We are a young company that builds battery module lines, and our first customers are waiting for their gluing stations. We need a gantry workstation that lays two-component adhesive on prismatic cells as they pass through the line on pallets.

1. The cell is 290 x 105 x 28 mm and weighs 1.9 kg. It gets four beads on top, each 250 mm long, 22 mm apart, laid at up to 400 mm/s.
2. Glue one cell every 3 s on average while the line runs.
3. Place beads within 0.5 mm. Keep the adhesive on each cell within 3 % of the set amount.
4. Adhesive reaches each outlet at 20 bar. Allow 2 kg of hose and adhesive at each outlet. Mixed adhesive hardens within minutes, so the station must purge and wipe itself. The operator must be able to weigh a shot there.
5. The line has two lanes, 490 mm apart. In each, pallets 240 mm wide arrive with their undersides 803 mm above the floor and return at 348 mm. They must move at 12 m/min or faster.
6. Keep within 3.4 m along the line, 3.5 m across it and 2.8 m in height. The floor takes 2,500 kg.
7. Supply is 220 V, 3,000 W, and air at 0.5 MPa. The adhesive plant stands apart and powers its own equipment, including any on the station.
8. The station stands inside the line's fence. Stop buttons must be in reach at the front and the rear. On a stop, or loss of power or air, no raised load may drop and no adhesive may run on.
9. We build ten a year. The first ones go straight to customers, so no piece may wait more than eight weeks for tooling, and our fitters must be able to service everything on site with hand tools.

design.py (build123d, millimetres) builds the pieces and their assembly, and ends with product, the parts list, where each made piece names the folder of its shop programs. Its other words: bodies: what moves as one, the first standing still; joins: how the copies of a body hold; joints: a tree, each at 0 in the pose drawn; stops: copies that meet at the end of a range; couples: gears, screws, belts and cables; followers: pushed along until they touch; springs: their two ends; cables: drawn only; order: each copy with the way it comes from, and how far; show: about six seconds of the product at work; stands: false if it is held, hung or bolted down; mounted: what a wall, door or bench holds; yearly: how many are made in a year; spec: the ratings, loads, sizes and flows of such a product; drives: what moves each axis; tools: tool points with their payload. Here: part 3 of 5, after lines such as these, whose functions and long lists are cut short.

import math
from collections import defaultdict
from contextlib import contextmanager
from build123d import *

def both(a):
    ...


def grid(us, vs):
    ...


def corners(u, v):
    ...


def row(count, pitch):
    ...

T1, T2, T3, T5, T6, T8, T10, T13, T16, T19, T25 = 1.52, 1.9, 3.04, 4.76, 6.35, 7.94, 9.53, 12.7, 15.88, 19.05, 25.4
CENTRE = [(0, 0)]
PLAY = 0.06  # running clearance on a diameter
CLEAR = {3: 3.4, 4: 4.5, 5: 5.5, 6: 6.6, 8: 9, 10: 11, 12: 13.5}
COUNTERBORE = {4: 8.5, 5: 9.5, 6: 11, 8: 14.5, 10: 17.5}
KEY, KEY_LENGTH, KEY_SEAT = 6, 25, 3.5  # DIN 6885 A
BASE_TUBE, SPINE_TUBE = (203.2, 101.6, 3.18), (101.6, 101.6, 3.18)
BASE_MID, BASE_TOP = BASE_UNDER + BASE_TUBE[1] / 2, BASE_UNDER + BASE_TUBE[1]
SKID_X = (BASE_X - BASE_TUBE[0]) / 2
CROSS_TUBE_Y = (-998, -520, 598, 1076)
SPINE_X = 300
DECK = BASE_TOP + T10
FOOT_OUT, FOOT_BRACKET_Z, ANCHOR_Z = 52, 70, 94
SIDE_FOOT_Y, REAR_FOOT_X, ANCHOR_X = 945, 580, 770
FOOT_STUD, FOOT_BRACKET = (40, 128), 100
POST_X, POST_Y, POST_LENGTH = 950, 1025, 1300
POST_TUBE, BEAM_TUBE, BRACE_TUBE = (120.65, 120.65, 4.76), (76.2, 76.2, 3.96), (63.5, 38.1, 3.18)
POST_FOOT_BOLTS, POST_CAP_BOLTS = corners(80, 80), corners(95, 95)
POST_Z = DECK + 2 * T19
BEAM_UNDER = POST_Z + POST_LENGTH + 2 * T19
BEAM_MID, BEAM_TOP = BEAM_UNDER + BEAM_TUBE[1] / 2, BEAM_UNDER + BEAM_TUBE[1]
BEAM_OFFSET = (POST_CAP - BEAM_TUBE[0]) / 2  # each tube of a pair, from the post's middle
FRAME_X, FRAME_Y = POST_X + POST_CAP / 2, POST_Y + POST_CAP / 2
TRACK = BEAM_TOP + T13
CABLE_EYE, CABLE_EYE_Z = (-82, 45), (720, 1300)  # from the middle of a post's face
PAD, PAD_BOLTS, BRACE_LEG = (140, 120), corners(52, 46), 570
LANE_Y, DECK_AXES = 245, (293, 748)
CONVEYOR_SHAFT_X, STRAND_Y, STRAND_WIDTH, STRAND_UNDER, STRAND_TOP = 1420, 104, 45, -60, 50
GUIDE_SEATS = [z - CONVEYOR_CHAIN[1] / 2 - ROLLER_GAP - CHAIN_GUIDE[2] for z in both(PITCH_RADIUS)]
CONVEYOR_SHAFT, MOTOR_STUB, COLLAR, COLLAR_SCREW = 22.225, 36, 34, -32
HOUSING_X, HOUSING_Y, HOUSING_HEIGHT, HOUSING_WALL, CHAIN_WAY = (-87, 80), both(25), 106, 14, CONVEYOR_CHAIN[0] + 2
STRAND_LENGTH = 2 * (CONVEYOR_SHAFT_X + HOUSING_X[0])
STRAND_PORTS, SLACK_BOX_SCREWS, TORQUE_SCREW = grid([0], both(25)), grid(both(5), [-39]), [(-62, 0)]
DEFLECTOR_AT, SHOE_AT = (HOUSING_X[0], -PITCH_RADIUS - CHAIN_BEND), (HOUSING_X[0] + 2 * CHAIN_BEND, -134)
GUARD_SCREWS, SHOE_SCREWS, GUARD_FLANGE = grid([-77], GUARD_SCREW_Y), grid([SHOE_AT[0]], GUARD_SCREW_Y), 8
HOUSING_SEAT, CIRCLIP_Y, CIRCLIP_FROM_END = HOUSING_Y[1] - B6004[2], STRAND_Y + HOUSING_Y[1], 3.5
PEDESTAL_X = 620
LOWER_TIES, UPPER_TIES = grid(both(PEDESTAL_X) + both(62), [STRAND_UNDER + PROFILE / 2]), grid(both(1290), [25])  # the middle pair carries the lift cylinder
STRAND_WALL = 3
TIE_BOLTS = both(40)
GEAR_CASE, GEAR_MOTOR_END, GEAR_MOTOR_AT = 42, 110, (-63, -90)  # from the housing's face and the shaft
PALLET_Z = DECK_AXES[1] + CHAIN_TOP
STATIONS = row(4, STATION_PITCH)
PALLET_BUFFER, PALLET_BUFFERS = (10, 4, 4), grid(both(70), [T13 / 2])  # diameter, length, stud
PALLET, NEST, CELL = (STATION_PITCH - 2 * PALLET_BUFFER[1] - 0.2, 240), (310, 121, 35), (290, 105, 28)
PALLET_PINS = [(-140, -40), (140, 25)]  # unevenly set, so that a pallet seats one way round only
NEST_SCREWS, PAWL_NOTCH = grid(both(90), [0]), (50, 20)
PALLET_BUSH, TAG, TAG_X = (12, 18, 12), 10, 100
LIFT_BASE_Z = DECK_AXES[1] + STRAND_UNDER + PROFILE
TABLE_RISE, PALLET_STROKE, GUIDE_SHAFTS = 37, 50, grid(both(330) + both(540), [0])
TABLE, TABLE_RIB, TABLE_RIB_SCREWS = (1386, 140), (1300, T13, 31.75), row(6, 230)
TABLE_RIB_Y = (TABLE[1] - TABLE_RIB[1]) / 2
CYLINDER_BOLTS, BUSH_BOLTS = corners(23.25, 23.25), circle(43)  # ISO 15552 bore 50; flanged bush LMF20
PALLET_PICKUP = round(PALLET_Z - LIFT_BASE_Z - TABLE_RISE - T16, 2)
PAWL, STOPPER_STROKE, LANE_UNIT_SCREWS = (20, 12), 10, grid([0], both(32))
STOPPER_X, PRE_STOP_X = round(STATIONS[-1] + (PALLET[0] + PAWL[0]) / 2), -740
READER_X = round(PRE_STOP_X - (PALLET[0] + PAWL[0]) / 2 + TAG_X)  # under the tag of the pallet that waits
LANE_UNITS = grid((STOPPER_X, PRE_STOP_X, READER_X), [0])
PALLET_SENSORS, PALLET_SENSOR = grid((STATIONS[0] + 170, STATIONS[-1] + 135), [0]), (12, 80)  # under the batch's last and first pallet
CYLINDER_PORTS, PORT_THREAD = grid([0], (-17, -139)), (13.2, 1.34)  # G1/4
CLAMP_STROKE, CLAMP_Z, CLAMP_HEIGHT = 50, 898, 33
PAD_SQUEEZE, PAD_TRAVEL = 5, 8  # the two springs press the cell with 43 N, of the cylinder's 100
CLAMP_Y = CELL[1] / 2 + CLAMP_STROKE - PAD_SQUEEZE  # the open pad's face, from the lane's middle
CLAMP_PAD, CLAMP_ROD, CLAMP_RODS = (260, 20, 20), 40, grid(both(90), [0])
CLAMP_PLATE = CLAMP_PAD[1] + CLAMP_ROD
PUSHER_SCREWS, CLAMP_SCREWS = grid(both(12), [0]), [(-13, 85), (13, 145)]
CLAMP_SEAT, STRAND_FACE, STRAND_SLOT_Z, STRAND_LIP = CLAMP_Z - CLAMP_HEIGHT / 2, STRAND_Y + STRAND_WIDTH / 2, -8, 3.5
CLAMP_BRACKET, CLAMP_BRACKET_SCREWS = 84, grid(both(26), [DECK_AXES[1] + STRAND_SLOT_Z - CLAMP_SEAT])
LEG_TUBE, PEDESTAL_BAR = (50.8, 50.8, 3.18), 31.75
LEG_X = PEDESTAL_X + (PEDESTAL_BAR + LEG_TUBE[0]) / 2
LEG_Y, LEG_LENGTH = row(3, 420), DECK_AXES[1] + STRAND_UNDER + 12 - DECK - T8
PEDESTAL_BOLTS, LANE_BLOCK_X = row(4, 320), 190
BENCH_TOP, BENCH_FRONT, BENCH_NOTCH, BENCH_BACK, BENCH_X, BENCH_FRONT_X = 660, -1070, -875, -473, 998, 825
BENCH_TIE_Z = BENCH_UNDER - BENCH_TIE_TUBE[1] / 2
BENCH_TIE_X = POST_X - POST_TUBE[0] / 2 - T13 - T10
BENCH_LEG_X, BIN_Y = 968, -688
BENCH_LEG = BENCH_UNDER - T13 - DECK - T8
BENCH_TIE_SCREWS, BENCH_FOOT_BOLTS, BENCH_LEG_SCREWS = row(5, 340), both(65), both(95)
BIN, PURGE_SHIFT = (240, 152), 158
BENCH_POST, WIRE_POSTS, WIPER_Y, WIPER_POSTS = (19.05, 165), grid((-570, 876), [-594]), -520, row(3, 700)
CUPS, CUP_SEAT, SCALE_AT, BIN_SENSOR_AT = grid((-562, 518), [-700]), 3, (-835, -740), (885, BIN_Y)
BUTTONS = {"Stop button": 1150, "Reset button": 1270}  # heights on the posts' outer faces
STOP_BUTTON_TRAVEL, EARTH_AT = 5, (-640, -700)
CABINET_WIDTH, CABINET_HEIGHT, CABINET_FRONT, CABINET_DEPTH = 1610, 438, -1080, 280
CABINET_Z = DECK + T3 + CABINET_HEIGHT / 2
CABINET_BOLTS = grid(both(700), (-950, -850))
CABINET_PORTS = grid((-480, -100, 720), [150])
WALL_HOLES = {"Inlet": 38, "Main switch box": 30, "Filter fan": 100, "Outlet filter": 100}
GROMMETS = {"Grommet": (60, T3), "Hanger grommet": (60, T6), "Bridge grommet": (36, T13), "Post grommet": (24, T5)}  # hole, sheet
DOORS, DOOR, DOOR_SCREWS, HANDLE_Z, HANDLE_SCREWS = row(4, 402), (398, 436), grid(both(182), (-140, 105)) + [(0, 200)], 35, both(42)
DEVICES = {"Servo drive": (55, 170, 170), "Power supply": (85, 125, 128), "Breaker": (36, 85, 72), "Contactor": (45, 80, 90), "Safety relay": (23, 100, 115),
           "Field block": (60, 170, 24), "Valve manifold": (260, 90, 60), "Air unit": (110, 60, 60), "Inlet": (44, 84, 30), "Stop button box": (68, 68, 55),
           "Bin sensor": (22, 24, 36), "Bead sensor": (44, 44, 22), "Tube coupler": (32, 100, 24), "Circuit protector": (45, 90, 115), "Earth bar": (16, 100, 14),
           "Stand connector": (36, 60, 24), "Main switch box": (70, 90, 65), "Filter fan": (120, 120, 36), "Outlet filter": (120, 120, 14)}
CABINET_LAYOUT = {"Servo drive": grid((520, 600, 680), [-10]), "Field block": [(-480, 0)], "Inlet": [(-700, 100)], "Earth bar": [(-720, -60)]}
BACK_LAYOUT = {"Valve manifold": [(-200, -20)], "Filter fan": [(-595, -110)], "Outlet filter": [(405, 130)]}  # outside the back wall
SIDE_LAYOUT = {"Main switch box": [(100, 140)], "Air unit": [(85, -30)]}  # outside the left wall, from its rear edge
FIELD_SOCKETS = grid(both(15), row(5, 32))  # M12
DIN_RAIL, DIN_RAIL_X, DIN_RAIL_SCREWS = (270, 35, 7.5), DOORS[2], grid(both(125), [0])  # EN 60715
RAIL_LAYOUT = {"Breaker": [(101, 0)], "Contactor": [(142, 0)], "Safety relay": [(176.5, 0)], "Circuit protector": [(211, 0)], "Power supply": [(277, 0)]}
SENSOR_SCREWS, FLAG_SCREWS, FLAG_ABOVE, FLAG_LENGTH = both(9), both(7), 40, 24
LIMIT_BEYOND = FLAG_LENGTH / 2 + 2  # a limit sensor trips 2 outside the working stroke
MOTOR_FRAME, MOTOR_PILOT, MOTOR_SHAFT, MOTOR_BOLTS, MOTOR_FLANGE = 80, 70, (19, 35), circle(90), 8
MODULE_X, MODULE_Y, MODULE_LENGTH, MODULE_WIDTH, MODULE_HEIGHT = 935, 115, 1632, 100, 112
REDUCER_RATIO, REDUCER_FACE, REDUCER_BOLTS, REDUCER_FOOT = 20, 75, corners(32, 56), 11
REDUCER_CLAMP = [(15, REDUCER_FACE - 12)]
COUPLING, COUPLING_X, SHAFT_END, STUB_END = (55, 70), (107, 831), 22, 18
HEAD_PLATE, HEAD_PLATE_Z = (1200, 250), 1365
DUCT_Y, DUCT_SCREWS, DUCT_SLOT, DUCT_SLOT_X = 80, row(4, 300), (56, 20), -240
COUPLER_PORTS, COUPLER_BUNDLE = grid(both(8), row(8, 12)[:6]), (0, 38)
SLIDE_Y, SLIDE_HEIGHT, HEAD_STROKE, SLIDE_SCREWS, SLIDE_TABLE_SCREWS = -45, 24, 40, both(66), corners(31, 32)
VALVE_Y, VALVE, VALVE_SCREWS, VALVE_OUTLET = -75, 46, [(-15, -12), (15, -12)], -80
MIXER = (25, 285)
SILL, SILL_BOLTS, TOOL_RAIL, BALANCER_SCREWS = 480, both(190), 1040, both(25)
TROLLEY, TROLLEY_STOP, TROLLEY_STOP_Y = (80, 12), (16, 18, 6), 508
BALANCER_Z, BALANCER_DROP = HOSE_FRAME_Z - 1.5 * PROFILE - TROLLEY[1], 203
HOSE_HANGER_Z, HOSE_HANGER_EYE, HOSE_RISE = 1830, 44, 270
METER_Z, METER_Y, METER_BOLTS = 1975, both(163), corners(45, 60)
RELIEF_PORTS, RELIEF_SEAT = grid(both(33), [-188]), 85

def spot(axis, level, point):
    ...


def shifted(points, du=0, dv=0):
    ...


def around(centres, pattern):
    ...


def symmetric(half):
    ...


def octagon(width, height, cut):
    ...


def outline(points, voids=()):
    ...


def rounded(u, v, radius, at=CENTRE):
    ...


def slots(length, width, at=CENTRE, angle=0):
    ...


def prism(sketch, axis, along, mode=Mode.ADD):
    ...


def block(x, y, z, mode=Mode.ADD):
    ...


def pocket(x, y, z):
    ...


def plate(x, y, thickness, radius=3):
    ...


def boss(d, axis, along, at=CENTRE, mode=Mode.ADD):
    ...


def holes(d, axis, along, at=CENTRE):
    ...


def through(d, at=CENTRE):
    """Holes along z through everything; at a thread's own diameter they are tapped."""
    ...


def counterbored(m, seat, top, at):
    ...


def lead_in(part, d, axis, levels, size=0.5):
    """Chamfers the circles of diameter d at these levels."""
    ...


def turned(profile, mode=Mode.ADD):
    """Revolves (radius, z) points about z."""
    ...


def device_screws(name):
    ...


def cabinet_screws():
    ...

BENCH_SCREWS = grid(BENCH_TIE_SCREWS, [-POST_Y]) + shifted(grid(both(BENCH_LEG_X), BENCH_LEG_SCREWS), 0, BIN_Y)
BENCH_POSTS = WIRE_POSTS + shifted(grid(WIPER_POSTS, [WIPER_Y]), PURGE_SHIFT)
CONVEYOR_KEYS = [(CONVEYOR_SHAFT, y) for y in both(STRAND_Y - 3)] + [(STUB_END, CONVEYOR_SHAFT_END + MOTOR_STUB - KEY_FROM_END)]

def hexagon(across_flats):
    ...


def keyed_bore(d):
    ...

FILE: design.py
def make_reducer_input():
    """Its slit collar clamps the motor's shaft."""
    with BuildPart() as sleeve:
        boss(16, "z", (30.3, 36))
        boss(32, "z", (36, REDUCER_FACE - 6))
        boss(40, "z", (42, 50))
        boss(48, "z", (REDUCER_FACE - 18, REDUCER_FACE - 6))
        holes(MOTOR_SHAFT[0], "z", (REDUCER_FACE - MOTOR_SHAFT[1] - 1, REDUCER_FACE))
        pocket((0, 25), 2, (52, REDUCER_FACE))
        holes(5, "y", (-20, 0), REDUCER_CLAMP)
        holes(CLEAR[5], "y", (0, 20), REDUCER_CLAMP)
        holes(COUNTERBORE[5], "y", (7, 25), REDUCER_CLAMP)
    return sleeve.part


def make_gear_motor_case():
    """It hangs on the shaft's stub, and one screw holds its torque arm; y counts from the housing's face."""
    u, v = GEAR_MOTOR_AT
    with BuildPart() as case:
        prism(slots(math.hypot(u, v) + 66, 66, [(u / 2, v / 2)], math.degrees(math.atan2(v, u))), "y", (4, GEAR_CASE))
        prism(slots(90, 24, shifted(TORQUE_SCREW, 0, -33), 90), "y", (0, 8))
        boss(62, "y", (GEAR_CASE, GEAR_MOTOR_END), [GEAR_MOTOR_AT])
        holes(CLEAR[8], "y", (0, 8), TORQUE_SCREW)
        holes(32 + PLAY, "y", (0, GEAR_CASE))
        holes(56, "y", (14.9, 30.1))
    return case.part


def make_gear_motor_sleeve():
    with BuildPart() as sleeve:
        boss(32, "z", (4, GEAR_CASE))
        boss(55, "z", (15, 30))
        keyed_bore(STUB_END)
    return sleeve.part


def make_lift_cylinder_body():
    """ISO 15552; the front face lies on z = 0."""
    with BuildPart() as body:
        prism(rounded(61, 61, 9), "z", (-156, 0))
        for cap in ((-33, 0), (-156, -123)):
            prism(rounded(65, 65, 6), "z", cap)
        boss(40, "z", (0, 27))
        holes(8, "z", (-16, 0), CYLINDER_BOLTS)
        holes(PORT_THREAD[0], "y", (-32.5, -21), CYLINDER_PORTS)
        holes(20 + PLAY, "z", (-60, 27))
        holes(50 + PLAY, "z", (-115, -90 + PALLET_STROKE))
    return body.part


def make_lift_cylinder_rod():
    with BuildPart() as rod:
        boss(50, "z", (-115, -90))
        boss(20, "z", (-90, TABLE_RISE))
        holes(10, "z", (TABLE_RISE - 16, TABLE_RISE))
    return rod.part


def make_check_valve():
    """Shuts the air in the lift cylinder unless the opposite line has pressure."""
    with BuildPart() as valve:
        boss(PORT_THREAD[0], "z", (-8, 0))
        boss(20, "z", (0, 24))
        prism(hexagon(17), "z", (24, 32))
    return valve.part


def make_ball_bush():
    with BuildPart() as bush:
        boss(54, "z", (-8, 0))
        boss(32, "z", (-80, 0))
        through(20 + PLAY)
        through(CLEAR[5], BUSH_BOLTS)
    return bush.part


def make_guide_shaft():
    with BuildPart() as shaft:
        boss(20, "z", (-175, 0))
        lead_in(shaft, 20, "z", (-175, 0))
        holes(8, "z", (-20, 0))
    return shaft.part


def make_stopper_body():
    with BuildPart() as body:
        plate(44, 80, 8)
        block(44, 46, (0, 45))
        through(CLEAR[5], LANE_UNIT_SCREWS)
        holes(25 + PLAY, "z", (6, 14 + STOPPER_STROKE))
        pocket(PAWL[0] + PLAY, PAWL[1] + PLAY, (10, 45))
    return body.part


def make_stopper_pawl():
    with BuildPart() as pawl:
        boss(25, "z", (6 + STOPPER_STROKE, 14 + STOPPER_STROKE))
        block(*PAWL, (20, 62))
    return pawl.part


def make_tag_reader():
    with BuildPart() as reader:
        plate(40, 80, 8)
        plate(40, 40, 44, 5)
        through(CLEAR[5], LANE_UNIT_SCREWS)
    return reader.part


def make_pallet_sensor():
    """The origin lies on its lock nut, under the lift base."""
    d, length = PALLET_SENSOR
    tip = PALLET_Z - LIFT_BASE_Z - 2
    with BuildPart() as sensor:
        boss(d, "z", (tip - length, tip))
        prism(hexagon(17), "z", (-4, 0))
    return sensor.part

def make_clamp_cylinder_body():
    """Guided cylinder 16 x 50; y counts from the clamp pad's face."""
    with BuildPart() as body:
        prism(rounded(64, 96, 8, [(0, 121)]), "z", CLAMP_HEIGHT)
        holes(10 + PLAY, "y", (70, 165), grid(both(23), [0]))
        holes(8 + PLAY, "y", (70, 120))
        holes(16 + PLAY, "y", (145 - CLAMP_STROKE, 155))
        counterbored(4, CLAMP_HEIGHT / 2 - 5, CLAMP_HEIGHT, CLAMP_SCREWS)
    return body.part


def make_clamp_cylinder_slide():
    with BuildPart() as slide:
        block(62, (CLAMP_PLATE, CLAMP_PLATE + 10), 25)
        boss(10, "y", (CLAMP_PLATE, 162), grid(both(23), [0]))
        boss(8, "y", (CLAMP_PLATE, 145))
        boss(16, "y", (145, 155))
        holes(5, "y", (CLAMP_PLATE, CLAMP_PLATE + 10), PUSHER_SCREWS)
    return slide.part


def make_head_slide_body():
    with BuildPart() as body:
        plate(76, 150, 14)
        pocket(44 + 2 * PLAY, 70 + HEAD_STROKE, (3 - PLAY, 10 + PLAY))
        pocket(30 + 2 * PLAY, 70 + HEAD_STROKE, (10, 14))
        through(6, grid([0], SLIDE_SCREWS))
    return body.part


def make_head_slide_table():
    with BuildPart() as table:
        block(76, 90, (14.5, SLIDE_HEIGHT))
        block(30, 70, (3, 15))
        block(44, 70, (3, 10))
        through(5, SLIDE_TABLE_SCREWS)
    return table.part


def make_shock_absorber():
    with BuildPart() as absorber:
        boss(6, "z", (0, 11))
        boss(10, "z", (11, 45))
    return absorber.part


# ---------------------------------------------------------------- dispensing
def make_dispense_valve():
    """Two-component valve; its back lies on z = 0 and its outlet points to -y."""
    axis = [(0, VALVE / 2)]
    with BuildPart() as valve:
        prism(outline(shifted(octagon(VALVE + 4, VALVE + 8, 5), 0, VALVE / 2 + 4)), "y", (0, 68))  # air pistons
        block(VALVE - 4, (-50, 0), (0, VALVE))
        boss(20, "y", (68, 76), grid(both(12), [VALVE / 2]))  # hose ports
        boss(14, "x", 110, [(-52, VALVE / 2)])  # bleed screws
        prism(outline(shifted(octagon(84, VALVE + 14, 16), 0, VALVE / 2 + 7)), "y", (-66, -42))
        boss(34, "y", (VALVE_OUTLET, -66), axis)
        boss(22, "y", (VALVE_OUTLET - 12, VALVE_OUTLET), axis)
        holes(8, "y", (VALVE_OUTLET - 12, -60), axis)
        through(CLEAR[5], VALVE_SCREWS)
    return valve.part


def make_mixer():
    """Static mixer in its steel shroud, with the retaining nut."""
    d, length = MIXER
    with BuildPart() as mixer:
        turned([(11, 0), (16, 0), (16, -20), (d / 2, -24), (d / 2, 30 - length), (5, 22 - length), (2.5, -length), (1.5, -length), (1.5, 22 - length),
                (4.75, 34 - length), (4.75, -15), (11, -15)])
    return mixer.part


def make_metering_unit():
    """Twin servo piston meter; its back lies on z = 0 and y points up."""
    pistons, valves = grid(both(33), [60]), grid(both(117), [60])
    with BuildPart() as unit:
        block(150, (-115, 105), (0, 25))
        block(126, (-125, 200), (25, 95))
        for y in (110, 155, 200):
            block(134, (y - 10, y), (21, 99))  # plates of the screw housing
        boss(54, "y", (200, 245), pistons)  # planetary stages
        for at in pistons:
            prism(outline(shifted(octagon(60, 60, 5), *at)), "y", (245, 280))
            prism(outline(shifted(octagon(54, 54, 9), *at)), "y", (280, 365))  # servo motor
            prism(outline(shifted(octagon(48, 48, 10), *at)), "y", (365, 402))  # encoder
        boss(18, "z", (60, 100), grid(both(33), (340, 382)))  # sockets
        prism(outline(shifted(octagon(134, 84, 6), 0, 133)), "y", (-122, 92))  # front cover
        boss(18, "y", (92, 108), grid(both(25), [130]))
        block(240, (-45, 10), (40, 80))  # inlet manifold
        for at in valves:
            prism(outline(shifted(octagon(52, 52, 6), *at)), "y", (120, 190))  # inlet valve's air piston
            prism(outline(shifted(octagon(40, 40, 4), *at)), "y", (-75, 120))
        boss(16, "y", (190, 200), valves)
        boss(22, "z", (0, 115), grid(both(117), (-20, 60)))
        boss(26, "y", (-60, 70), grid(both(80), [75]))  # seal-fluid cups
        boss(44, "y", (-175, -125), pistons)  # metering cylinders
        block(130, (-200, -175), (35, 85))
        boss(24, "y", (-232, -200), pistons)  # outlets
        boss(24, "x", 250, [(-188, 60)])  # pressure sensors
        holes(8, "z", (0, 18), METER_BOLTS)
        holes(12, "z", (RELIEF_SEAT - 12, RELIEF_SEAT), RELIEF_PORTS)
        for at, size, cut, y in [(p, 54, 9, y) for p in pistons for y in (300, 325)] + [(p, 52, 6, y) for p in valves for y in (135, 175)]:
            prism(outline(shifted(octagon(size + 2, size + 2, cut), *at)), "y", (y, y + 2))  # seams between the segments
        boss(7, "y", (402, 405), around(pistons, corners(13, 13)))  # screw heads
        boss(7, "y", (92, 95), shifted(corners(54, 30), 0, 133))
    return unit.part


def make_relief_valve():
    """Opens a meter's outlet to its inlet."""
    with BuildPart() as valve:
        boss(12, "z", (-10, 0))
        prism(hexagon(19), "z", (0, 10))
        boss(16, "z", (10, 32))
    return valve.part


def make_trolley():  # its rollers, in the rail's slot, aren't drawn
    """The origin lies under the tool rail."""
    length, height = TROLLEY
    with BuildPart() as trolley:
        block(30, length, (-height, -0.3))
        block(7.6, length - 10, (-1, 5))
        block(18, length - 10, (4.6, 8.2))
        holes(6, "z", (-height, 2), grid([0], BALANCER_SCREWS))
    return trolley.part


def make_balancer():
    """Spring balancer on its hanger; the origin lies under the trolley."""
    drum = [(0, 80 - BALANCER_DROP)]
    with BuildPart() as balancer:
        block(30, 70, (-6, 0))
        block(10, 22, (120 - BALANCER_DROP, -6))
        boss(100, "x", 36, drum)
        boss(76, "x", 56, drum)
        boss(24, "x", 66, drum)
        boss(16, "z", (-BALANCER_DROP, 40 - BALANCER_DROP))
        holes(CLEAR[6], "z", (-6, 0), grid([0], BALANCER_SCREWS))
    return balancer.part


def make_hose_hanger():
    """The stirrup on a balancer's rope; the hoses slide over its round bar."""
    with BuildPart() as hanger:
        prism(outline(symmetric([(44, -36), (44, 30), (6, 34), (6, HOSE_HANGER_EYE)])), "y", 12)
        pocket(80, 12, (-36, 25))
        boss(11, "x", 80, [(0, -30)])
    return hanger.part


def make_lead_clip():
    with BuildPart() as clip:
        plate((-6, 14), 12, 3, 2)
        block((10, 14), 12, (0, 16))
        boss(14, "y", 12, [(12, 21)])
        holes(9, "y", 12, [(12, 21)])
        through(CLEAR[4])
    return clip.part


def make_cell():
    """The work: a wrapped prismatic cell with its beads."""
    length, width, height = CELL
    with BuildPart() as cell:
        plate(length, width, height)
        prism(rounded(length - 12, width - 12, 3), "z", (height - 0.5, height), Mode.SUBTRACT)  # the window in the wrap
        extrude(slots(length - 36, 6, grid([0], row(4, 22))), height + 2)
    return cell.part


def make_scale():
    with BuildPart() as scale:
        prism(outline([(-165, 10), (95, 10), (95, 115), (-95, 115), (-165, 35)]), "x", 270)
        boss(28, "z", (0, 10), grid(both(80), (-135, 65)))
        boss(90, "z", (115, 130))
        prism(rounded(345, 240, 10), "z", (130, 150))
        with BuildSketch(Plane((0, -130, 75), (1, 0, 0), (0, -80, 70))):
            Rectangle(254, 84)  # seam round the panel
            Rectangle(248, 78, mode=Mode.SUBTRACT)
            with Locations((-40, 0)):
                Rectangle(130, 50)  # display
            with Locations((80, 0)), GridLocations(28, 28, 3, 2):
                Rectangle(20, 20)  # keys
        extrude(amount=-2, mode=Mode.SUBTRACT)
    return scale.part


def make_cup():
    with BuildPart() as cup:
        turned([(0, 0), (22, 0), (31, 110), (29.5, 110), (20.5, 2), (0, 2)])
    return cup.part


def make_cup_holder():
    with BuildPart() as holder:
        for levels in ((0, CUP_SEAT), (57, 60)):
            boss(70, "z", levels)
            prism(slots(52, 12, [(-20, 0)]), "z", levels)
        holes(55, "z", (57, 60))
        boss(8, "z", (0, 64), [(-40, 0)])
    return holder.part


def make_sponge():
    with BuildPart() as sponge:
        plate(220, 40, 20)
    return sponge.part


def make_pull_handle():
    with BuildPart() as handle:
        plate(96, 38, 3)
        prism(rounded(68, 28, 3), "z", (-16, 0))
        prism(rounded(64, 24, 2), "z", (-14, 3), Mode.SUBTRACT)
        through(CLEAR[3], grid(HANDLE_SCREWS, [0]))
    return handle.part


# ---------------------------------------------------------------- electrics
def device(name):
    """A unit's case on its mounting foot; gives width, height and depth."""
    width, height, depth = DEVICES[name]
    plate(width, height + 30, 3, 2)
    block(width, height, (0, depth))
    through(CLEAR[4], device_screws(name))
    return width, height, depth


def make_servo_drive():
    with BuildPart() as drive:
        width, height, depth = device("Servo drive")
        for z in range(20, 120, 16):
            pocket((width / 2 - 14, width), height, (z, z + 10))  # heat sink
        for y in row(3, 50):
            block((-20, -4), (y - 18, y + 18), (depth, depth + 12))  # supply, motor and encoder plugs
        pocket((2, 22), (55, 75), (depth - 1, depth))
    return drive.part


def make_din_rail():
    length, width, height = DIN_RAIL
    with BuildPart() as rail:
        prism(outline(symmetric([(13.5, 0), (13.5, height - 1), (width / 2, height - 1), (width / 2, height), (12.5, height), (12.5, 1)])), "x", length)
        through(CLEAR[4], DIN_RAIL_SCREWS)
    return rail.part


def make_rail_end_stop():
    with BuildPart() as stop:
        plate(12, 24, 18, 1)
        through(CLEAR[4])
    return stop.part


def make_terminal_device(name):
    """Switchgear that clips on the rail, with a terminal step above and below."""
    (width, height, depth), (_, rail, top) = DEVICES[name], DIN_RAIL
    with BuildPart() as unit:
        block(width, height, (3, depth))
        pocket(width, rail, (top - 1, top))
        pocket(width, rail - 1, (0, top))
        for s in both(1):  # frees the two catches, so that they can spring
            pocket(width, (s * (rail / 2 + 1.2), s * (rail / 2 + 3)), (0, 24))
            pocket(width, (s * (rail / 2 - 1), s * rail / 2), (top, 24))
        for s in both(1):
            pocket(width, (s * (height / 2 - 16), s * height / 2), (depth - 18, depth))
    return unit.part


def make_earth_bar():
    with BuildPart() as bar:
        width, _, depth = device("Earth bar")
        holes(5.5, "x", width, grid(row(7, 14), [depth / 2]))
    return bar.part


def make_earth_lug():
    """DIN 46234."""
    with BuildPart() as lug:
        boss(11, "z", (0, 1))
        block(5, (-12, 0), (0, 1))
        boss(6, "y", (-16, -10), [(0, 3)])
        through(6.5)
    return lug.part


def make_stand_connector():
    with BuildPart() as connector:
        width, height, depth = device("Stand connector")
        pocket(width - 8, height - 10, (depth - 12, depth))
    return connector.part


def make_field_block():
    with BuildPart() as unit:
        _, _, depth = device("Field block")
        boss(12, "z", (depth, depth + 8), FIELD_SOCKETS)
    return unit.part


def make_tube_coupler():
    with BuildPart() as coupler:
        _, _, depth = device("Tube coupler")
        boss(9, "z", (depth, depth + 8), COUPLER_PORTS)  # push-in: two for each slide, one for each dispense valve
        boss(18, "z", (depth, depth + 8), [COUPLER_BUNDLE])
    return coupler.part


def make_valve_manifold():
    with BuildPart() as manifold:
        _, height, depth = device("Valve manifold")
        stations = shifted(grid(row(12, 16), [0]), 25)
        prism(rounded(14, height - 6, 1, stations), "z", (depth, depth + 28))
        boss(12, "y", (0, height / 2 + 3), around(stations, grid([0], (25, 45))))  # 8 mm outlets
    return manifold.part


def make_air_unit():
    with BuildPart() as unit:
        _, _, depth = device("Air unit")
        boss(40, "y", (-130, 0), grid(both(30), [35]))  # filter bowls
        boss(34, "y", (0, 75), [(-30, 35)])  # regulator knob
        boss(40, "z", (depth, depth + 18), [(-30, 0)])  # gauge
        boss(30, "y", (0, 48), [(30, 35)])  # shut-off knob
        boss(16, "z", (depth, depth + 22), [(30, 0)])  # plug for the plant's hose
    return unit.part


def make_inlet():
    d = WALL_HOLES["Inlet"] - 2
    with BuildPart() as inlet:
        device("Inlet")
        boss(d, "z", (-25, 0))
        holes(d - 8, "z", (-25, -5))
    return inlet.part


def make_louvred_unit(name):  # mat and impeller aren't drawn
    with BuildPart() as unit:
        _, _, depth = device(name)
        holes(WALL_HOLES[name], "z", (0, depth - 3))
        prism(slots(104, 7, grid([0], row(9, 12))), "z", (depth - 3, depth), Mode.SUBTRACT)
    return unit.part


def make_main_switch_box():
    with BuildPart() as box:
        _, _, depth = device("Main switch box")
        boss(WALL_HOLES["Main switch box"] - 2, "z", (-10, 0))  # gland
        holes(12 + 0.2, "z", (depth - 20, depth))
        pocket((-2, 16), (-2, 16), (depth - 12, depth - 7))
    return box.part


def make_main_switch():
    with BuildPart() as handle:
        boss(12, "z", (-19.9, 1))
        block((0, 15), 4, (-11.9, -7.1))
        boss(50, "z", (0.1, 8))
        prism(slots(48, 12, angle=90), "z", (8, 26))
        holes(8, "x", 12, [(14, 17)])  # for a padlock
    return handle.part


def make_grommet(name):  # the membrane that grips the leads is left open
    hole, sheet = GROMMETS[name]
    r = hole / 2
    with BuildPart() as grommet:
        turned([(r - 3, -sheet - 2), (r + 1, -sheet - 2), (r + 1, -sheet), (r, -sheet), (r, 0), (r + 2, 0), (r + 2, 2), (r - 3, 2)])
    return grommet.part


def make_stop_button_box():
    with BuildPart() as box:
        _, _, depth = device("Stop button box")
        holes(22 + 0.2, "z", (depth - 7, depth))
        holes(28, "z", (depth - 10 - STOP_BUTTON_TRAVEL, depth - 7))
    return box.part


def make_button(head):
    r = head / 2
    with BuildPart() as button:
        turned([(0, -10), (13.5, -10), (13.5, -7), (11, -7), (11, 14), (r, 16), (r, 24), (r - 6, 29), (0, 30)])
    return button.part


def make_optical_sensor(name):
    with BuildPart() as sensor:
        width, height, depth = device(name)
        holes(10, "x", (-width / 2, 1 - width / 2), [(0, depth - 9)])
        holes(10, "y", (-height / 2, 1 - height / 2), [(0, depth - 9)])
    return sensor.part


def make_slot_sensor():
    with BuildPart() as sensor:
        block(26, (0, 4), 10)
        block(8, (0, 13), (-5, 22))
        pocket(8, (4, 9), (12, 22))
        holes(CLEAR[3], "y", (0, 4), grid(SENSOR_SCREWS, [0]))
    return sensor.part


def make_sensor_flag():
    with BuildPart() as flag:
        block(FLAG_LENGTH, (0, 7.5), 12)
        block(FLAG_LENGTH, (5.5, 7.5), (14 - FLAG_ABOVE, 0))
        holes(CLEAR[3], "y", (0, 7.5), grid(FLAG_SCREWS, [0]))
    return flag.part


def make_cable_duct():
    with BuildPart() as duct:
        block(HEAD_PLATE[0] - 20, 25, (0, 25))
        pocket(HEAD_PLATE[0], 21, (2, 23))
        extrude(slots(7, CLEAR[4], grid(DUCT_SCREWS, [0])), 2, mode=Mode.SUBTRACT)
        holes(9, "z", (20, 25), grid(DUCT_SCREWS, [0]))
        extrude(slots(*DUCT_SLOT, [(DUCT_SLOT_X, 0)]), 2, mode=Mode.SUBTRACT)
        prism(slots(80, 20, [(x - math.copysign(72, x), 12.5) for x in STATIONS]), "y", (-13, 0), Mode.SUBTRACT)  # outlets
    return duct.part


# ---------------------------------------------------------------- assembly, in the fitter's order
PLACES, BODIES, JOINS, ORDER, JOINTS, STOPS, COUPLES, DRIVES, SPRINGS, FOLLOWERS = defaultdict(list), defaultdict(list), [], [], [], [], [], [], [], []
WAYS = {"+x": (1, 0, 0), "-x": (-1, 0, 0), "+y": (0, 1, 0), "-y": (0, -1, 0), "+z": (0, 0, 1), "-z": (0, 0, -1)}
TOWARD = {"+x": Rot(0, 90, 0), "-x": Rot(0, -90, 0), "+y": Rot(-90, 0, 0), "-y": Rot(90, 0, 0), "+z": Rot(0, 0, 0), "-z": Rot(180, 0, 0)}  # turns z that way
ALONG_Y, UPRIGHT_BAR = Rot(0, 0, 90), Rot(0, -90, 0)
now = {"place": Location(), "body": "frame", "steps": ORDER}


def frame(origin, x, z):
    return Plane(origin, WAYS.get(x, x), WAYS.get(z, z)).location


def side(s, axis):
    return ("+" if s > 0 else "-") + axis


def point(*xyz):
    return [round(v, 3) for v in (now["place"] * Pos(*xyz)).position]


def heading(way):
    return [round(v, 4) + 0 for v in ((now["place"] * Pos(WAYS.get(way, way))).position - now["place"].position).normalized()]


@contextmanager
def changed(**state):
    before = dict(now)
    now.update(state)
    yield
    now.update(before)


def at(place):
    return changed(place=now["place"] * place)


def on(body):
    return changed(body=body)


@contextmanager
def group(name, *way, **words):
    """What is put inside is built aside, then brought in as one."""
    steps = []
    with changed(steps=steps):
        yield
    now["steps"].append({"group": name, "steps": steps})
    step(["@" + name], *way, **words)


def place(piece, *places, body=None):
    names = []
    for where in places or [Location()]:
        PLACES[piece].append(now["place"] * where)
        names.append(f"{piece}-{len(PLACES[piece])}")
    BODIES[body or now["body"]] += names
    return names


def step(names, way="+z", travel=150, **words):
    now["steps"].append({"put": names, **(words or {"from": heading(way), "travel": travel})})


def join(these, those, how):
    JOINS.extend([a, b, how] for a in these for b in those)


def put(piece, *places, way="+z", travel=150, body=None, **joins):
    """Places copies, brings them in from way, and joins each to those named: weld=[...]."""
    names = place(piece, *places, body=body)
    step(names, way, travel)
    for how, others in joins.items():
        join(names, others, how)
    return names


def screws(size, way, level, points, singly=False, room=20):
    """Cap screws whose heads bear at level and point along way; in tight places they go in singly."""
    for batch in [[p] for p in points] if singly else [points]:
        put("Screw " + size, *[Pos(spot(way[1], level, p)) * TOWARD[way] for p in batch], way=way, travel=int(size.partition("x")[2]) + room)


def clinch_nuts(m, sheet, level, points):
    """Pressed into a sheet from its underside, which lies at level."""
    put(f"Clinch nut M{m}", *[Pos(*p, level) * TOWARD["-z"] for p in points], way="-z", travel=20, press=sheet)


def slide(name, way, travel, ends, origin=(0, 0, 0)):
    """A slide on the present body; ends are the pairs that meet at its two limits."""
    JOINTS.append({"name": name, "type": "slide", "on": now["body"], "moves": name, "at": point(*origin), "axis": heading(way), "range": list(travel)})
    STOPS.extend({"joint": name, "at": limit, "between": pair} for limit, pair in zip(travel, ends))


def joint(name):
    return next(j for j in JOINTS if j["name"] == name)


def hinge(name, way, origin=(0, 0, 0)):
    JOINTS.append({"name": name, "type": "hinge", "on": now["body"], "moves": name, "at": point(*origin), "axis": heading(way)})


def drive(name, by, rated, peak, speed, brake=False):
    DRIVES.append({"joint": name, "by": by, "rated": round(rated), "peak": round(peak), "speed": round(speed), "brake": brake})


def air_axis(name, fixed, moving, way, travel, newtons, comes_from, offset=Location()):
    """A bought cylinder that ends on its own piston."""
    unit = place(fixed) + place(moving, offset, body=name)
    step(unit, comes_from)
    slide(name, way, travel, [unit, unit])
    drive(name, unit, newtons, 1.2 * newtons, 200)  # at 0.5 and 0.6 MPa
    return unit


def bearing(name, where, way, body):
    rings = place(name + " inner ring", where, body=body) + place(name + " outer ring", where)
    step(rings, way, 60)
    return rings[:1], rings[1:]


def servo(kind, body, turn=0):
    """A motor on the flange at z = 0, its shaft along +z."""
    motor = place(kind + " case", Rot(0, 0, turn)) + place(kind + " rotor", body=body)
    step(motor, "-z")
    screws("M5x20", "-z", -MOTOR_FLANGE, MOTOR_BOLTS)
    return motor


def limit_sensors(stroke, wall, flag_z):
    """Two slotted sensors on a module's +y wall."""
    for x in both(stroke / 2 + LIMIT_BEYOND):
        with at(Pos(x, wall, flag_z - FLAG_ABOVE)):
            put("Slot sensor", way="+y", travel=40)
            screws("M3x8", "+y", 4, grid(SENSOR_SCREWS, [0]))


def sensor_flag(wall, flag_z):
    with at(Pos(0, wall, flag_z)):
        put("Sensor flag", travel=60)
        screws("M3x12", "+y", 7.5, grid(FLAG_SCREWS, [0]))


def levelling_feet(points, top):
    put("Levelling foot", *[Pos(*p) for p in points], way="-z")
    put("Foot nut", *[Pos(*p, top) for p in points])


def push_button(kind, name):
    """On the face of a post, at z = 0."""
    with at(Pos(0, BUTTONS[kind], 0)):
        head = (0, 0, DEVICES["Stop button box"][2])
        unit = place(kind + " box") + place(kind, Pos(head), body=name)
        step(unit)
        screws("M4x8", "+z", 3, device_screws("Stop button box"))
        slide(name, "+z", (-STOP_BUTTON_TRAVEL, 0), [unit, unit], head)
        joint(name)["holds_by"] = unit


SERVO_RATED, SERVO_PEAK, SERVO_RPS = 2.4, 7.2, 50  # N m, N m, turns a second
POSTS = corners(POST_X, POST_Y)
# Each knee brace: its post, and the way it leaves it
BRACES = [((x, y), side(-y, "y")) for x, y in POSTS] + [((x, POST_Y), side(-x, "x")) for x in both(POST_X)]
BRACE_FOOT, BRACE_HEAD = frame((0, 0, -BRACE_LEG), "+z", "+x"), frame((BRACE_LEG, 0, 0), "+x", "-z")
BUTTON_FACES = {name: frame((*POSTS[k], 0), x, z) * Pos(0, 0, POST_TUBE[0] / 2)
                for name, k, x, z in (("left front", 0, "-y", "-x"), ("left rear", 1, "-y", "-x"), ("right front", 2, "+y", "+x"), ("right rear", 3, "-x", "+y"))}
WALL = CABINET_FRONT + CABINET_DEPTH
BACK_WALL, SIDE_WALL = frame((0, WALL + T3, CABINET_Z), "-x", "+y"), frame((-CABINET_WIDTH / 2, WALL, CABINET_Z), "-y", "-x")
OUTSIDE = {**{name: BACK_WALL * Pos(-u, v) for name, ((u, v),) in BACK_LAYOUT.items()}, **{name: SIDE_WALL * Pos(*p) for name, (p,) in SIDE_LAYOUT.items()}}


def brace_corner(post, way):
    return frame((*post, BEAM_UNDER - T13), way, "+z") * Pos(POST_TUBE[0] / 2 + T13, 0, 0)


def cable_hanger_seat(y, z):
    """On the face of a right post that looks away from the operator's corner."""
    return frame((POST_X, y, z), *(("+x", "+z") if y < 0 else ("-y", "-z"))) * Pos(0, POST_TUBE[0] / 2, 0)


def bench_tie_end(s):
    return frame((s * (BENCH_TIE_X + T10), -POST_Y, BENCH_TIE_Z), "+z", side(-s, "x"))


def build_base():  # MIG fillet welds throughout
    skids = put("Skid", *[Pos(x, 0, BASE_MID) * ALONG_Y for x in both(SKID_X)])
    cross = put("Base cross tube", *[Pos(0, y, BASE_MID) for y in CROSS_TUBE_Y], weld=skids)
    for k, (spine, xs) in enumerate((("Short spine", [0]), ("Long spine", both(SPINE_X)), ("Short spine", [0]))):
        put(spine, *[Pos(x, sum(CROSS_TUBE_Y[k:k + 2]) / 2, BASE_MID) * ALONG_Y for x in xs], weld=cross[k:k + 2])
    put("Centre pad", Pos(0, CROSS_TUBE_Y[0], BASE_TOP), weld=cross[:1])
    out = BASE_TUBE[0] / 2 + FOOT_OUT
    brackets = [(skid, s * (SKID_X + out), y, -90 * s, FOOT_BRACKET_Z) for s, skid in zip(both(1), skids) for y in both(SIDE_FOOT_Y)]
    brackets += [(cross[3], x, CROSS_TUBE_Y[3] + out, 0, FOOT_BRACKET_Z) for x in both(REAR_FOOT_X)]
    brackets += [(cross[0], x, CROSS_TUBE_Y[0] - out, 180, ANCHOR_Z) for x in both(ANCHOR_X)]
    for member, x, y, turn, z in brackets:
        with at(Pos(x, y, 0) * Rot(0, 0, turn)):
            pad = put("Bracket pad", Pos(0, -FOOT_OUT, BASE_MID) * TOWARD["+y"], way="+y", weld=[member])
            bracket = put("Foot bracket", Pos(0, 0, z), way="+y", weld=pad)
            put("Foot gusset", *[frame((u + T6 / 2, T10 - FOOT_OUT, z), "+y", "-x") for u in both((FOOT_BRACKET - T6) / 2)], way="+y", weld=pad + bracket)
    for s, skid in zip(both(1), skids):
        deck = put("Deck", frame((s * POST_X, 0, BASE_TOP if s > 0 else DECK), side(s, "x"), side(s, "z")), weld=[skid, *cross])
        put("Post pad", *[Pos(s * POST_X, y, DECK) for y in both(POST_Y)], weld=deck)
    levelling_feet(corners(SKID_X + out, SIDE_FOOT_Y) + grid(both(REAR_FOOT_X), [CROSS_TUBE_Y[3] + out]), FOOT_BRACKET_Z + T19)
    put("Base anchor", *[Pos(x, CROSS_TUBE_Y[0] - out, 0) for x in both(ANCHOR_X)], travel=260)


def build_pedestals():
    for s in both(1):
        with at(Pos(s * LEG_X, 0, DECK)):
            with group(f"pedestal {side(s, 'x')}", "+z", 200):
                foot = put("Pedestal foot")
                legs = put("Pedestal leg", *[Pos(0, y, T8 + LEG_LENGTH / 2) * UPRIGHT_BAR for y in LEG_Y], weld=foot)
                put("Pedestal bar", *[Pos(s * (PEDESTAL_X - LEG_X), 0, z + STRAND_UNDER - PEDESTAL_BAR / 2 - DECK) * ALONG_Y for z in DECK_AXES],
                    way=side(-s, "x"), weld=legs)
            screws("M8x16", "+z", T8, grid([0], PEDESTAL_BOLTS))


def housing_seats(end):
    return [frame((end * CONVEYOR_SHAFT_X, y, 0), side(end, "x"), "+z") for y in both(STRAND_Y)]


def shaft_seat(end, y=0, s=1):
    """z runs along a conveyor's shaft, and y points up through its keys."""
    return frame((end * CONVEYOR_SHAFT_X, y, 0), side(-s, "x"), side(s, "y"))


def conveyor_keys(end, keys):
    return [shaft_seat(end) * Pos(0, d / 2 - KEY_SEAT, z) for d, z in keys]


def conveyor_end(end, body, piece):
    """Housings, sprockets and shaft at one end; keys in line keep the two chains in step."""
    hubs, housings, sprockets = [shaft_seat(end, s * STRAND_Y, s) for s in both(1)], [], []
    for seat, hub in zip(housing_seats(end), hubs):
        with at(seat):
            housings += put("Conveyor housing", way="+x")
            screws("M6x25", "+x", HOUSING_X[0] + HOUSING_WALL, STRAND_PORTS)
        with at(hub), on(body):
            sprockets += place("Conveyor sprocket")
            step(sprockets[-1:], path=[[4 * v for v in heading("-z")], [0, 0, 150]])
            put("Shaft collar", way="-z", travel=40)
    hinge(body, "+y", (end * CONVEYOR_SHAFT_X, 0, 0))
    with on(body), group(body + " shaft", "+y", 300):
        shaft = put(piece, shaft_seat(end))
        put("Key", *conveyor_keys(end, CONVEYOR_KEYS[:2]))
    for housing, hub in zip(housings, hubs):
        with at(hub):
            inner, outer = bearing("Shaft bearing", Pos(0, 0, HOUSING_SEAT), "+z", body)
            put("Circlip", Pos(0, 0, HOUSING_Y[1]), travel=60, body=body, snap=shaft)
            put("Set screw", Pos(0, -CONVEYOR_SHAFT / 2 - 6, COLLAR_SCREW) * TOWARD["-y"], way="-y", travel=30, body=body)
        join(inner, shaft, "press")
        join(outer, [housing], "press")
    return sprockets


def conveyor_strand(where, way):
    with at(where):
        strand = put("Conveyor strand", way=way)
        put("Chain guide", *[Pos(0, 0, z) for z in GUIDE_SEATS], way="+x", travel=STRAND_LENGTH + 20)
    return strand


def tie_screws(s, strand):
    way = side(s, "y")
    screws("M8x65", way, s * STRAND_FACE, UPPER_TIES)
    put("Tie screw", *[Pos(spot("y", s * (STRAND_FACE - STRAND_WIDTH + STRAND_WALL), p)) * TOWARD[way] for p in LOWER_TIES], way=way, travel=90)
    put("Cover cap", *[Pos(spot("y", s * STRAND_FACE, p)) * TOWARD[way] for p in LOWER_TIES], way=way, travel=20, press=strand)


def conveyor_guards():
    """The right housings carry the tensioners in the slack boxes; the left ones are closed underneath."""
    under = -HOUSING_HEIGHT / 2 - GUARD_FLANGE
    for seat in housing_seats(1):
        with at(seat):
            put("Slack box", way="-z")
            screws("M5x12", "+x", HOUSING_X[1] + 2.5, SLACK_BOX_SCREWS)
            screws("M4x20", "-z", under, GUARD_SCREWS, room=160)
    for seat in housing_seats(-1):
        with at(seat):
            put("Nip guard", Pos(0, 0, under), way="-z", travel=40)
            screws("M4x20", "-z", under, GUARD_SCREWS + SHOE_SCREWS)


def gear_motor(end, body):
    put("Key", *conveyor_keys(end, CONVEYOR_KEYS[2:]), body=body)
    with at(frame((end * CONVEYOR_SHAFT_X, CIRCLIP_Y, 0), side(end, "x"), side(end, "z"))):
        motor = place("Gear motor case") + place("Gear motor sleeve", frame((0, 0, 0), side(-end, "x"), "+y"), body=body)
        step(motor, "+y", 60)
        screws("M8x20", "+y", 8, TORQUE_SCREW)
    drive(body, motor, 9, 14, 300)


def build_conveyors():
    """Each deck is pulled from the end that it runs toward: the feed to the right, the return to the left."""
    for lane, y in zip(("near", "far"), both(LANE_Y)):
        for deck, z, end in zip(("return", "feed"), DECK_AXES, both(1)):
            name = f"{lane} {deck} conveyor"
            with at(Pos(0, y, z)):
                with group(name, path=[[0, -math.copysign(25, y), 0], [3100, 0, 0]]):
                    rear = conveyor_strand(Pos(0, STRAND_Y, 0), "+z")
                    for x, _ in around(grid(STATIONS, [0]), CLAMP_BRACKET_SCREWS) if deck == "feed" else ():
                        put("Slot nut", frame((x, STRAND_FACE - STRAND_LIP, STRAND_SLOT_Z), "+x", "+y"), way="+x", travel=CONVEYOR_SHAFT_X - x)
                    put("Conveyor tie", *[Pos(x, 0, v) * ALONG_Y for x, v in LOWER_TIES + UPPER_TIES], way="-y")
                    front = conveyor_strand(Pos(0, -STRAND_Y, 0) * Rot(0, 0, 180), "+y")
                    for s, strand in zip(both(1), (front, rear)):
                        tie_screws(s, strand)
                    driving, driven = conveyor_end(end, name, "Conveyor drive shaft"), conveyor_end(-end, name + " idler", "Conveyor shaft")
                    for v, seat, a, b in zip(both(STRAND_Y), housing_seats(1), driven, driving):
                        with at(seat):
                            put("Chain tensioner", Pos(SHOE_AT[0], 0, SHOE_AT[1]), way="-z")
                            screws("M4x20", "-z", -HOUSING_HEIGHT / 2 - GUARD_FLANGE, SHOE_SCREWS)
                        chain = place("Conveyor chain", Pos(0, v, 0))
                        step(chain, in_place="threaded")
                        COUPLES.append({"follows": name + " idler", "drive": name, "between": [a, b], "belt": chain[0]})
                conveyor_guards()
                gear_motor(end, name)


def build_pallet_lifts():
    for lane, y, up in zip(("near", "far"), both(LANE_Y), (PALLET_PICKUP, 0)):
        name = lane + " pallet lift"
        with at(Pos(0, y, LIFT_BASE_Z)):
            screws("M8x60", "+z", DECK_AXES[0] - DECK_AXES[1], grid(both(PEDESTAL_X), TIE_BOLTS), singly=True, room=130)
            with group(name, "+z", 300):
                put("Lift base")
                air_axis(name, "Lift cylinder body", "Lift cylinder rod", "+z", (-up, PALLET_STROKE - up), 980, "-z", Pos(0, 0, up))
                put("Ball bush", *[Pos(*p) for p in GUIDE_SHAFTS], way="-z")
                screws("M5x20", "-z", -8, around(GUIDE_SHAFTS, BUSH_BOLTS))
                screws("M8x30", "+z", T16, CYLINDER_BOLTS)
                put("Check valve", *[Pos(spot("y", -32.5, p)) * TOWARD["-y"] for p in CYLINDER_PORTS], way="-y")
                put("Pallet sensor", *[Pos(*p) for p in PALLET_SENSORS], way="-z")
                for stopper, x in (("stopper", STOPPER_X), ("pre-stop", PRE_STOP_X)):
                    with at(Pos(x, 0, T16)):
                        air_axis(f"{lane} {stopper}", "Stopper body", "Stopper pawl", "+z", (-STOPPER_STROKE, 0), 240, "+z")
                with at(frame((LANE_BLOCK_X, 0, 0), "+y", "-z")):
                    put("Field block")
                    screws("M4x12", "+z", 3, device_screws("Field block"))
                put("Tag reader", Pos(READER_X, 0, T16))
                screws("M5x20", "+z", T16 + 8, around(LANE_UNITS, LANE_UNIT_SCREWS))
            screws("M8x80", "+z", T16, grid(both(PEDESTAL_X), TIE_BOLTS))
            with on(name), at(Pos(0, 0, TABLE_RISE + up)):
                put("Guide shaft", *[Pos(*p) for p in GUIDE_SHAFTS], travel=250)
                with group(lane + " table", "+z", 100):
                    table = put("Lift table")
                    put("Table rib", *[Pos(0, v, -TABLE_RIB[2] / 2) for v in both(TABLE_RIB_Y)], way="-z")
                    screws("M5x45", "-z", -TABLE_RIB[2], grid(TABLE_RIB_SCREWS, both(TABLE_RIB_Y)))
                screws("M10x20", "+z", T16 - 10.5, CENTRE)
                screws("M8x20", "+z", T16 - 9, GUIDE_SHAFTS)
                pin_line = tuple(Vector(PALLET_PINS[1]) - Vector(PALLET_PINS[0]))
                for pin, (u, v) in zip(("Locating pin", "Diamond pin"), PALLET_PINS):
                    put(pin, *[frame((x + u, v, T16), pin_line, "+z") for x in STATIONS], press=table)


def build_pallets():
    for k, x in enumerate(STATIONS, 1):
        name = f"pallet {k}"
        with on("near pallet lift"), at(Pos(x, -LANE_Y, PALLET_Z)):
            slide(name, "+z", (0, PALLET_PICKUP), [], (*PALLET_PINS[0], 0))
            joint(name).update(lifts_off=True, comes_out=True)  # its weight keeps it on the pins, which leave it on the chains as the table sinks
            with on(name):
                with group(name, "+z", 150):
                    pallet = put("Pallet")
                    put("Pallet bush", *[Pos(*p) for p in PALLET_PINS], way="-z", press=pallet)
                    put("Radio tag", Pos(TAG_X, 0, 0), way="-z", glue=pallet)
                    nest = put("Cell nest", Pos(0, 0, T13))
                    screws("M6x35", "+z", T13 + NEST[2] - 11, NEST_SCREWS)
                    for s in both(1):
                        put("Pallet buffer", *[Pos(s * PALLET[0] / 2, *p) * TOWARD[side(s, "x")] for p in PALLET_BUFFERS], way=side(s, "x"))
                put("Cell", Pos(0, 0, T13 + NEST[2]), rests=nest)
        FOLLOWERS.append({"joint": name, "between": pallet + ["Lift table-1", "Conveyor chain-3"], "toward": -1})


def sprung_pad(name):
    """The pad floats on two shoulder screws; the cell pushes it back against its springs."""
    pusher = put("Clamp pusher", Pos(0, CLAMP_PLATE - T13 / 2, 0), way="-y")
    screws("M5x20", "-y", CLAMP_PLATE - T13, PUSHER_SCREWS)
    for u, _ in CLAMP_RODS:
        spring, = put("Clamp spring", Pos(u, CLAMP_PAD[1], 0) * TOWARD["+y"], way="-y")
        SPRINGS.append({"copy": spring, "from": [name, point(u, CLAMP_PAD[1], 0)], "to": [now["body"], point(u, CLAMP_PLATE - T13, 0)]})
    pad = put("Clamp pad", way="-y", body=name)
    rods = put("Shoulder screw", *[Pos(u, CLAMP_PLATE, 0) * TOWARD["+y"] for u, _ in CLAMP_RODS], way="+y", body=name)
    slide(name, "+y", (0, PAD_TRAVEL), [rods[:1] + pusher, pad + pusher], (0, CLAMP_PLATE - T13 / 2, 0))

def build_clamps():
    for lane, y in zip(("near", "far"), both(LANE_Y)):
        for k, x in enumerate(STATIONS, 1):
            name = f"{lane} clamp {k}"
            with at(Pos(x, y + STRAND_FACE, CLAMP_SEAT)):
                put("Clamp bracket")
                screws("M6x14", "+y", T5, CLAMP_BRACKET_SCREWS)
            with at(Pos(x, y + CLAMP_Y, CLAMP_Z)):
                with group(name, "+z", 100):
                    air_axis(name, "Clamp cylinder body", "Clamp cylinder slide", "+y", (-CLAMP_STROKE, 0), 100, "+z")
                    with on(name):
                        sprung_pad(f"{lane} pad {k}")
                screws("M4x35", "+z", CLAMP_HEIGHT / 2 - 5, CLAMP_SCREWS)


def build_posts():
    for k, (x, y) in enumerate(POSTS, 1):
        with group(f"post {k}", "+z", 300):
            foot = put("Post foot", Pos(x, y, POST_Z - T19))
            turn = "-y" if x < 0 else "-x" if y > 0 else "+y"  # the buttons face outward, the right rear one to the rear
            post = put("Post", frame((x, y, POST_Z + POST_LENGTH / 2), "+z", turn), weld=foot)
            put("Post cap", Pos(x, y, POST_Z + POST_LENGTH), weld=post)
            seats = [brace_corner(p, way) * BRACE_FOOT for p, way in BRACES if p == (x, y)] + ([bench_tie_end(x / POST_X)] if y < 0 else [])
            for seat in seats:
                with at(seat):
                    put("Bolting pad", Pos(0, 0, -T13), weld=post)
            for z in CABLE_EYE_Z if x > 0 else ():
                with at(cable_hanger_seat(y, z)):
                    hanger = put("Cable hanger", way="+y", weld=post)
                    put("Hanger grommet", Pos(*CABLE_EYE, T6), travel=30, snap=hanger)
    screws("M12x35", "+z", POST_Z, around(POSTS, POST_FOOT_BOLTS))
    for name, face in BUTTON_FACES.items():
        with at(face):
            push_button("Stop button", name + " stop button")
    with at(BUTTON_FACES["left front"]):
        push_button("Reset button", "reset button")


def build_top_frame():
    with group("top frame", "+z", 200):
        outer = [put(beam, Pos(x, 0, BEAM_MID) * ALONG_Y)[0] for beam, x in zip(("Left beam", "Right beam"), both(POST_X + BEAM_OFFSET))]
        ties = put("Outer tie", *[Pos(0, y, BEAM_MID) for y in both(POST_Y + BEAM_OFFSET)], weld=outer)
        inner = put("Inner beam", *[Pos(x, 0, BEAM_MID) * ALONG_Y for x in both(POST_X - BEAM_OFFSET)], weld=ties)
        inner_ties = put("Inner tie", *[Pos(0, y, BEAM_MID) for y in both(POST_Y - BEAM_OFFSET)], weld=inner)
        for k, (x, centre) in enumerate(zip(both(POST_X), ("Centre plate", "Drive plate"))):
            pair, s = [outer[k], inner[k]], x / POST_X
            for e in both(1):
                put("Tube cap", frame((x + s * BEAM_OFFSET, e * (FRAME_Y - T3), BEAM_MID), "+x", side(e, "y")), way=side(e, "y"), weld=pair[:1])
            put("Frame pad", *[Pos(x, y, BEAM_UNDER - T19) for y in both(POST_Y)], way="-z", weld=pair)
            for p, way in BRACES:
                if p[0] == x:
                    put("Bolting pad", brace_corner(p, way) * BRACE_HEAD * Pos(0, 0, -T13), way="-z", weld=pair if "y" in way else [ties[1], inner_ties[1]])
            put("Track plate", frame((s * MODULE_X, 0, BEAM_TOP if s > 0 else TRACK), side(s, "x"), side(s, "z")), weld=pair)
            put(centre, Rot(0, 0, 180 * (s < 0)) * Pos(0, POST_Y, BEAM_TOP), weld=[ties[k], inner_ties[k]])
    screws("M12x35", "-z", POST_Z + POST_LENGTH, around(POSTS, POST_CAP_BOLTS))
    for k, brace in enumerate(BRACES, 1):
        with at(brace_corner(*brace)):
            middle = (BRACE_LEG + T10) / 2
            strut(f"brace {k}", "Knee brace", frame((middle, 0, -middle), (1, 0, 1), (-1, 0, 1)), (BRACE_FOOT, BRACE_HEAD), (1, 0, -1))


def strut(name, piece, where, ends, way):
    """A tube with a plate welded on each end, bolted between two pads."""
    with group(name, way, 30):
        member = put(piece, where)
        for end in ends:
            with at(end):
                put("End plate", way="-z", weld=member)
    for end in ends:
        with at(end):
            screws("M8x20", "+z", T10, PAD_BOLTS, singly=True, room=130)


def build_bench():
    strut("bench tie", "Bench tie", Pos(0, -POST_Y, BENCH_TIE_Z), [bench_tie_end(s) for s in both(1)], "-y")
    face, back = frame((0, CABINET_FRONT, CABINET_Z), "+x", "-y"), frame((0, WALL, CABINET_Z), "+x", "-y")
    with group("cabinet", "-y", 500):
        floor = put("Cabinet floor", Pos(0, CABINET_FRONT, DECK))
        shell = put("Cabinet shell", back * Rot(0, 0, -90), weld=floor)
        with at(back):
            clinch_nuts(4, shell, -T3, cabinet_screws())
        for name, seat in OUTSIDE.items():
            with at(seat):
                clinch_nuts(4, shell, -T3, device_screws(name))
        with at(face), group("cabinet front", "+z", 150):
            front = put("Cabinet front", weld=floor + shell)
            clinch_nuts(4, front, 0, around(grid(DOORS, [0]), DOOR_SCREWS))
        put("Cabinet roof", Pos(0, CABINET_FRONT, CABINET_Z + CABINET_HEIGHT / 2), weld=shell + front)
    for p in CABINET_BOLTS:
        step(place("Screw M6x12", Pos(*p, DECK + T3)), path=[[0, 0, 60], [0, -CABINET_DEPTH, 0]])
    with at(back):
        for name, points in CABINET_LAYOUT.items():
            put(name, *[Pos(*p) for p in points], travel=CABINET_DEPTH + 40)
            screws("M4x10", "+z", 3, around(points, device_screws(name)), room=CABINET_DEPTH + 40)
        with group("switchgear", "+z", CABINET_DEPTH + 40):
            rail = put("DIN rail", Pos(DIN_RAIL_X, 0, 0))
            for name, (p,) in RAIL_LAYOUT.items():
                put(name, Pos(*p), travel=30, snap=rail)
            put("Rail end stop", *[Pos(*p, 1) for p in shifted(DIN_RAIL_SCREWS, DIN_RAIL_X)])
        screws("M4x25", "+z", 19, shifted(DIN_RAIL_SCREWS, DIN_RAIL_X), room=CABINET_DEPTH + 40)
        put("Grommet", *[Pos(*p) for p in CABINET_PORTS], travel=CABINET_DEPTH + 40, snap=shell)
    put("Earth lug", Pos(*EARTH_AT, DECK), travel=600)
    screws("M6x10", "+z", DECK + 1, [EARTH_AT], room=600)
    for name, seat in OUTSIDE.items():
        with at(seat):
            unit = place(name)
            if name == "Main switch box":
                unit += place("Main switch", Pos(0, 0, DEVICES[name][2]), body="main switch")
                hinge("main switch", "+z", (0, 0, DEVICES[name][2]))
                joint("main switch").update(range=[0, 90], holds_by=unit)
                STOPS.extend({"joint": "main switch", "at": limit, "between": unit} for limit in (0, 90))
            step(unit, travel=100)
            screws("M4x10", "+z", 3, device_screws(name), room=100)
    for k, x in enumerate(DOORS, 1):
        with at(face * Pos(x, 0, T3)):
            with group(f"door {k}", "+z", 150):
                clinch_nuts(3, put("Door panel"), 0, grid(HANDLE_SCREWS, [HANDLE_Z]))
                put("Pull handle", Pos(0, HANDLE_Z, T2))
                screws("M3x8", "+z", T2 + 3, grid(HANDLE_SCREWS, [HANDLE_Z]))
            screws("M4x8", "+z", T2, DOOR_SCREWS)
    for s in both(1):
        with at(Pos(s * BENCH_LEG_X, BIN_Y, DECK)):
            with group(f"bench leg {side(s, 'x')}", side(s, "x"), 300):
                foot = put("Bench foot")
                leg = put("Bench leg", frame((0, 0, T8 + BENCH_LEG / 2), "+z", "-y"), weld=foot)
                put("Bench bearer", Pos(0, 0, T8 + BENCH_LEG), weld=leg)
            screws("M8x16", "+z", T8, grid([0], BENCH_FOOT_BOLTS))
    with at(Pos(0, 0, BENCH_TOP)):
        with group("bench top", "+z", 1000):
            put("Bench top", Pos(0, BIN_Y, -T10))
            put("Bench post", *[Pos(*p) for p in BENCH_POSTS])
            screws("M6x20", "-z", -T10, BENCH_POSTS)
            with at(Pos(PURGE_SHIFT, WIPER_Y, BENCH_POST[1])):
                bar = put("Wiper bar")
                screws("M6x20", "+z", T10, grid(WIPER_POSTS, [0]))
                put("Sponge", *[Pos(x, 0, T10) for x in STATIONS], glue=bar)
            screws("M6x12", "+z", BENCH_POST[1], WIRE_POSTS)
        screws("M6x16", "+z", 0, BENCH_SCREWS, singly=True)
        put("Bin sensor", Pos(*BIN_SENSOR_AT))
        screws("M4x12", "+z", 3, shifted(device_screws("Bin sensor"), *BIN_SENSOR_AT), singly=True)


def build_bench_ware():
    top = ["Bench top-1"]
    with at(Pos(0, 0, BENCH_TOP)):
        for k, x in enumerate(STATIONS, 1):
            with at(Pos(x + PURGE_SHIFT, BIN_Y, 0)), group(f"bin {k}", "+z", 200):
                bottom = put("Bin bottom", rests=top)
                put("Bin shell", Pos(0, 0, T1), weld=bottom)  # TIG
        for p in CUPS:
            put("Cup", Pos(*p, CUP_SEAT), rests=put("Cup holder", Pos(*p), rests=top))
        put("Scale", Pos(*SCALE_AT) * Rot(0, 0, 45), travel=40, rests=top)
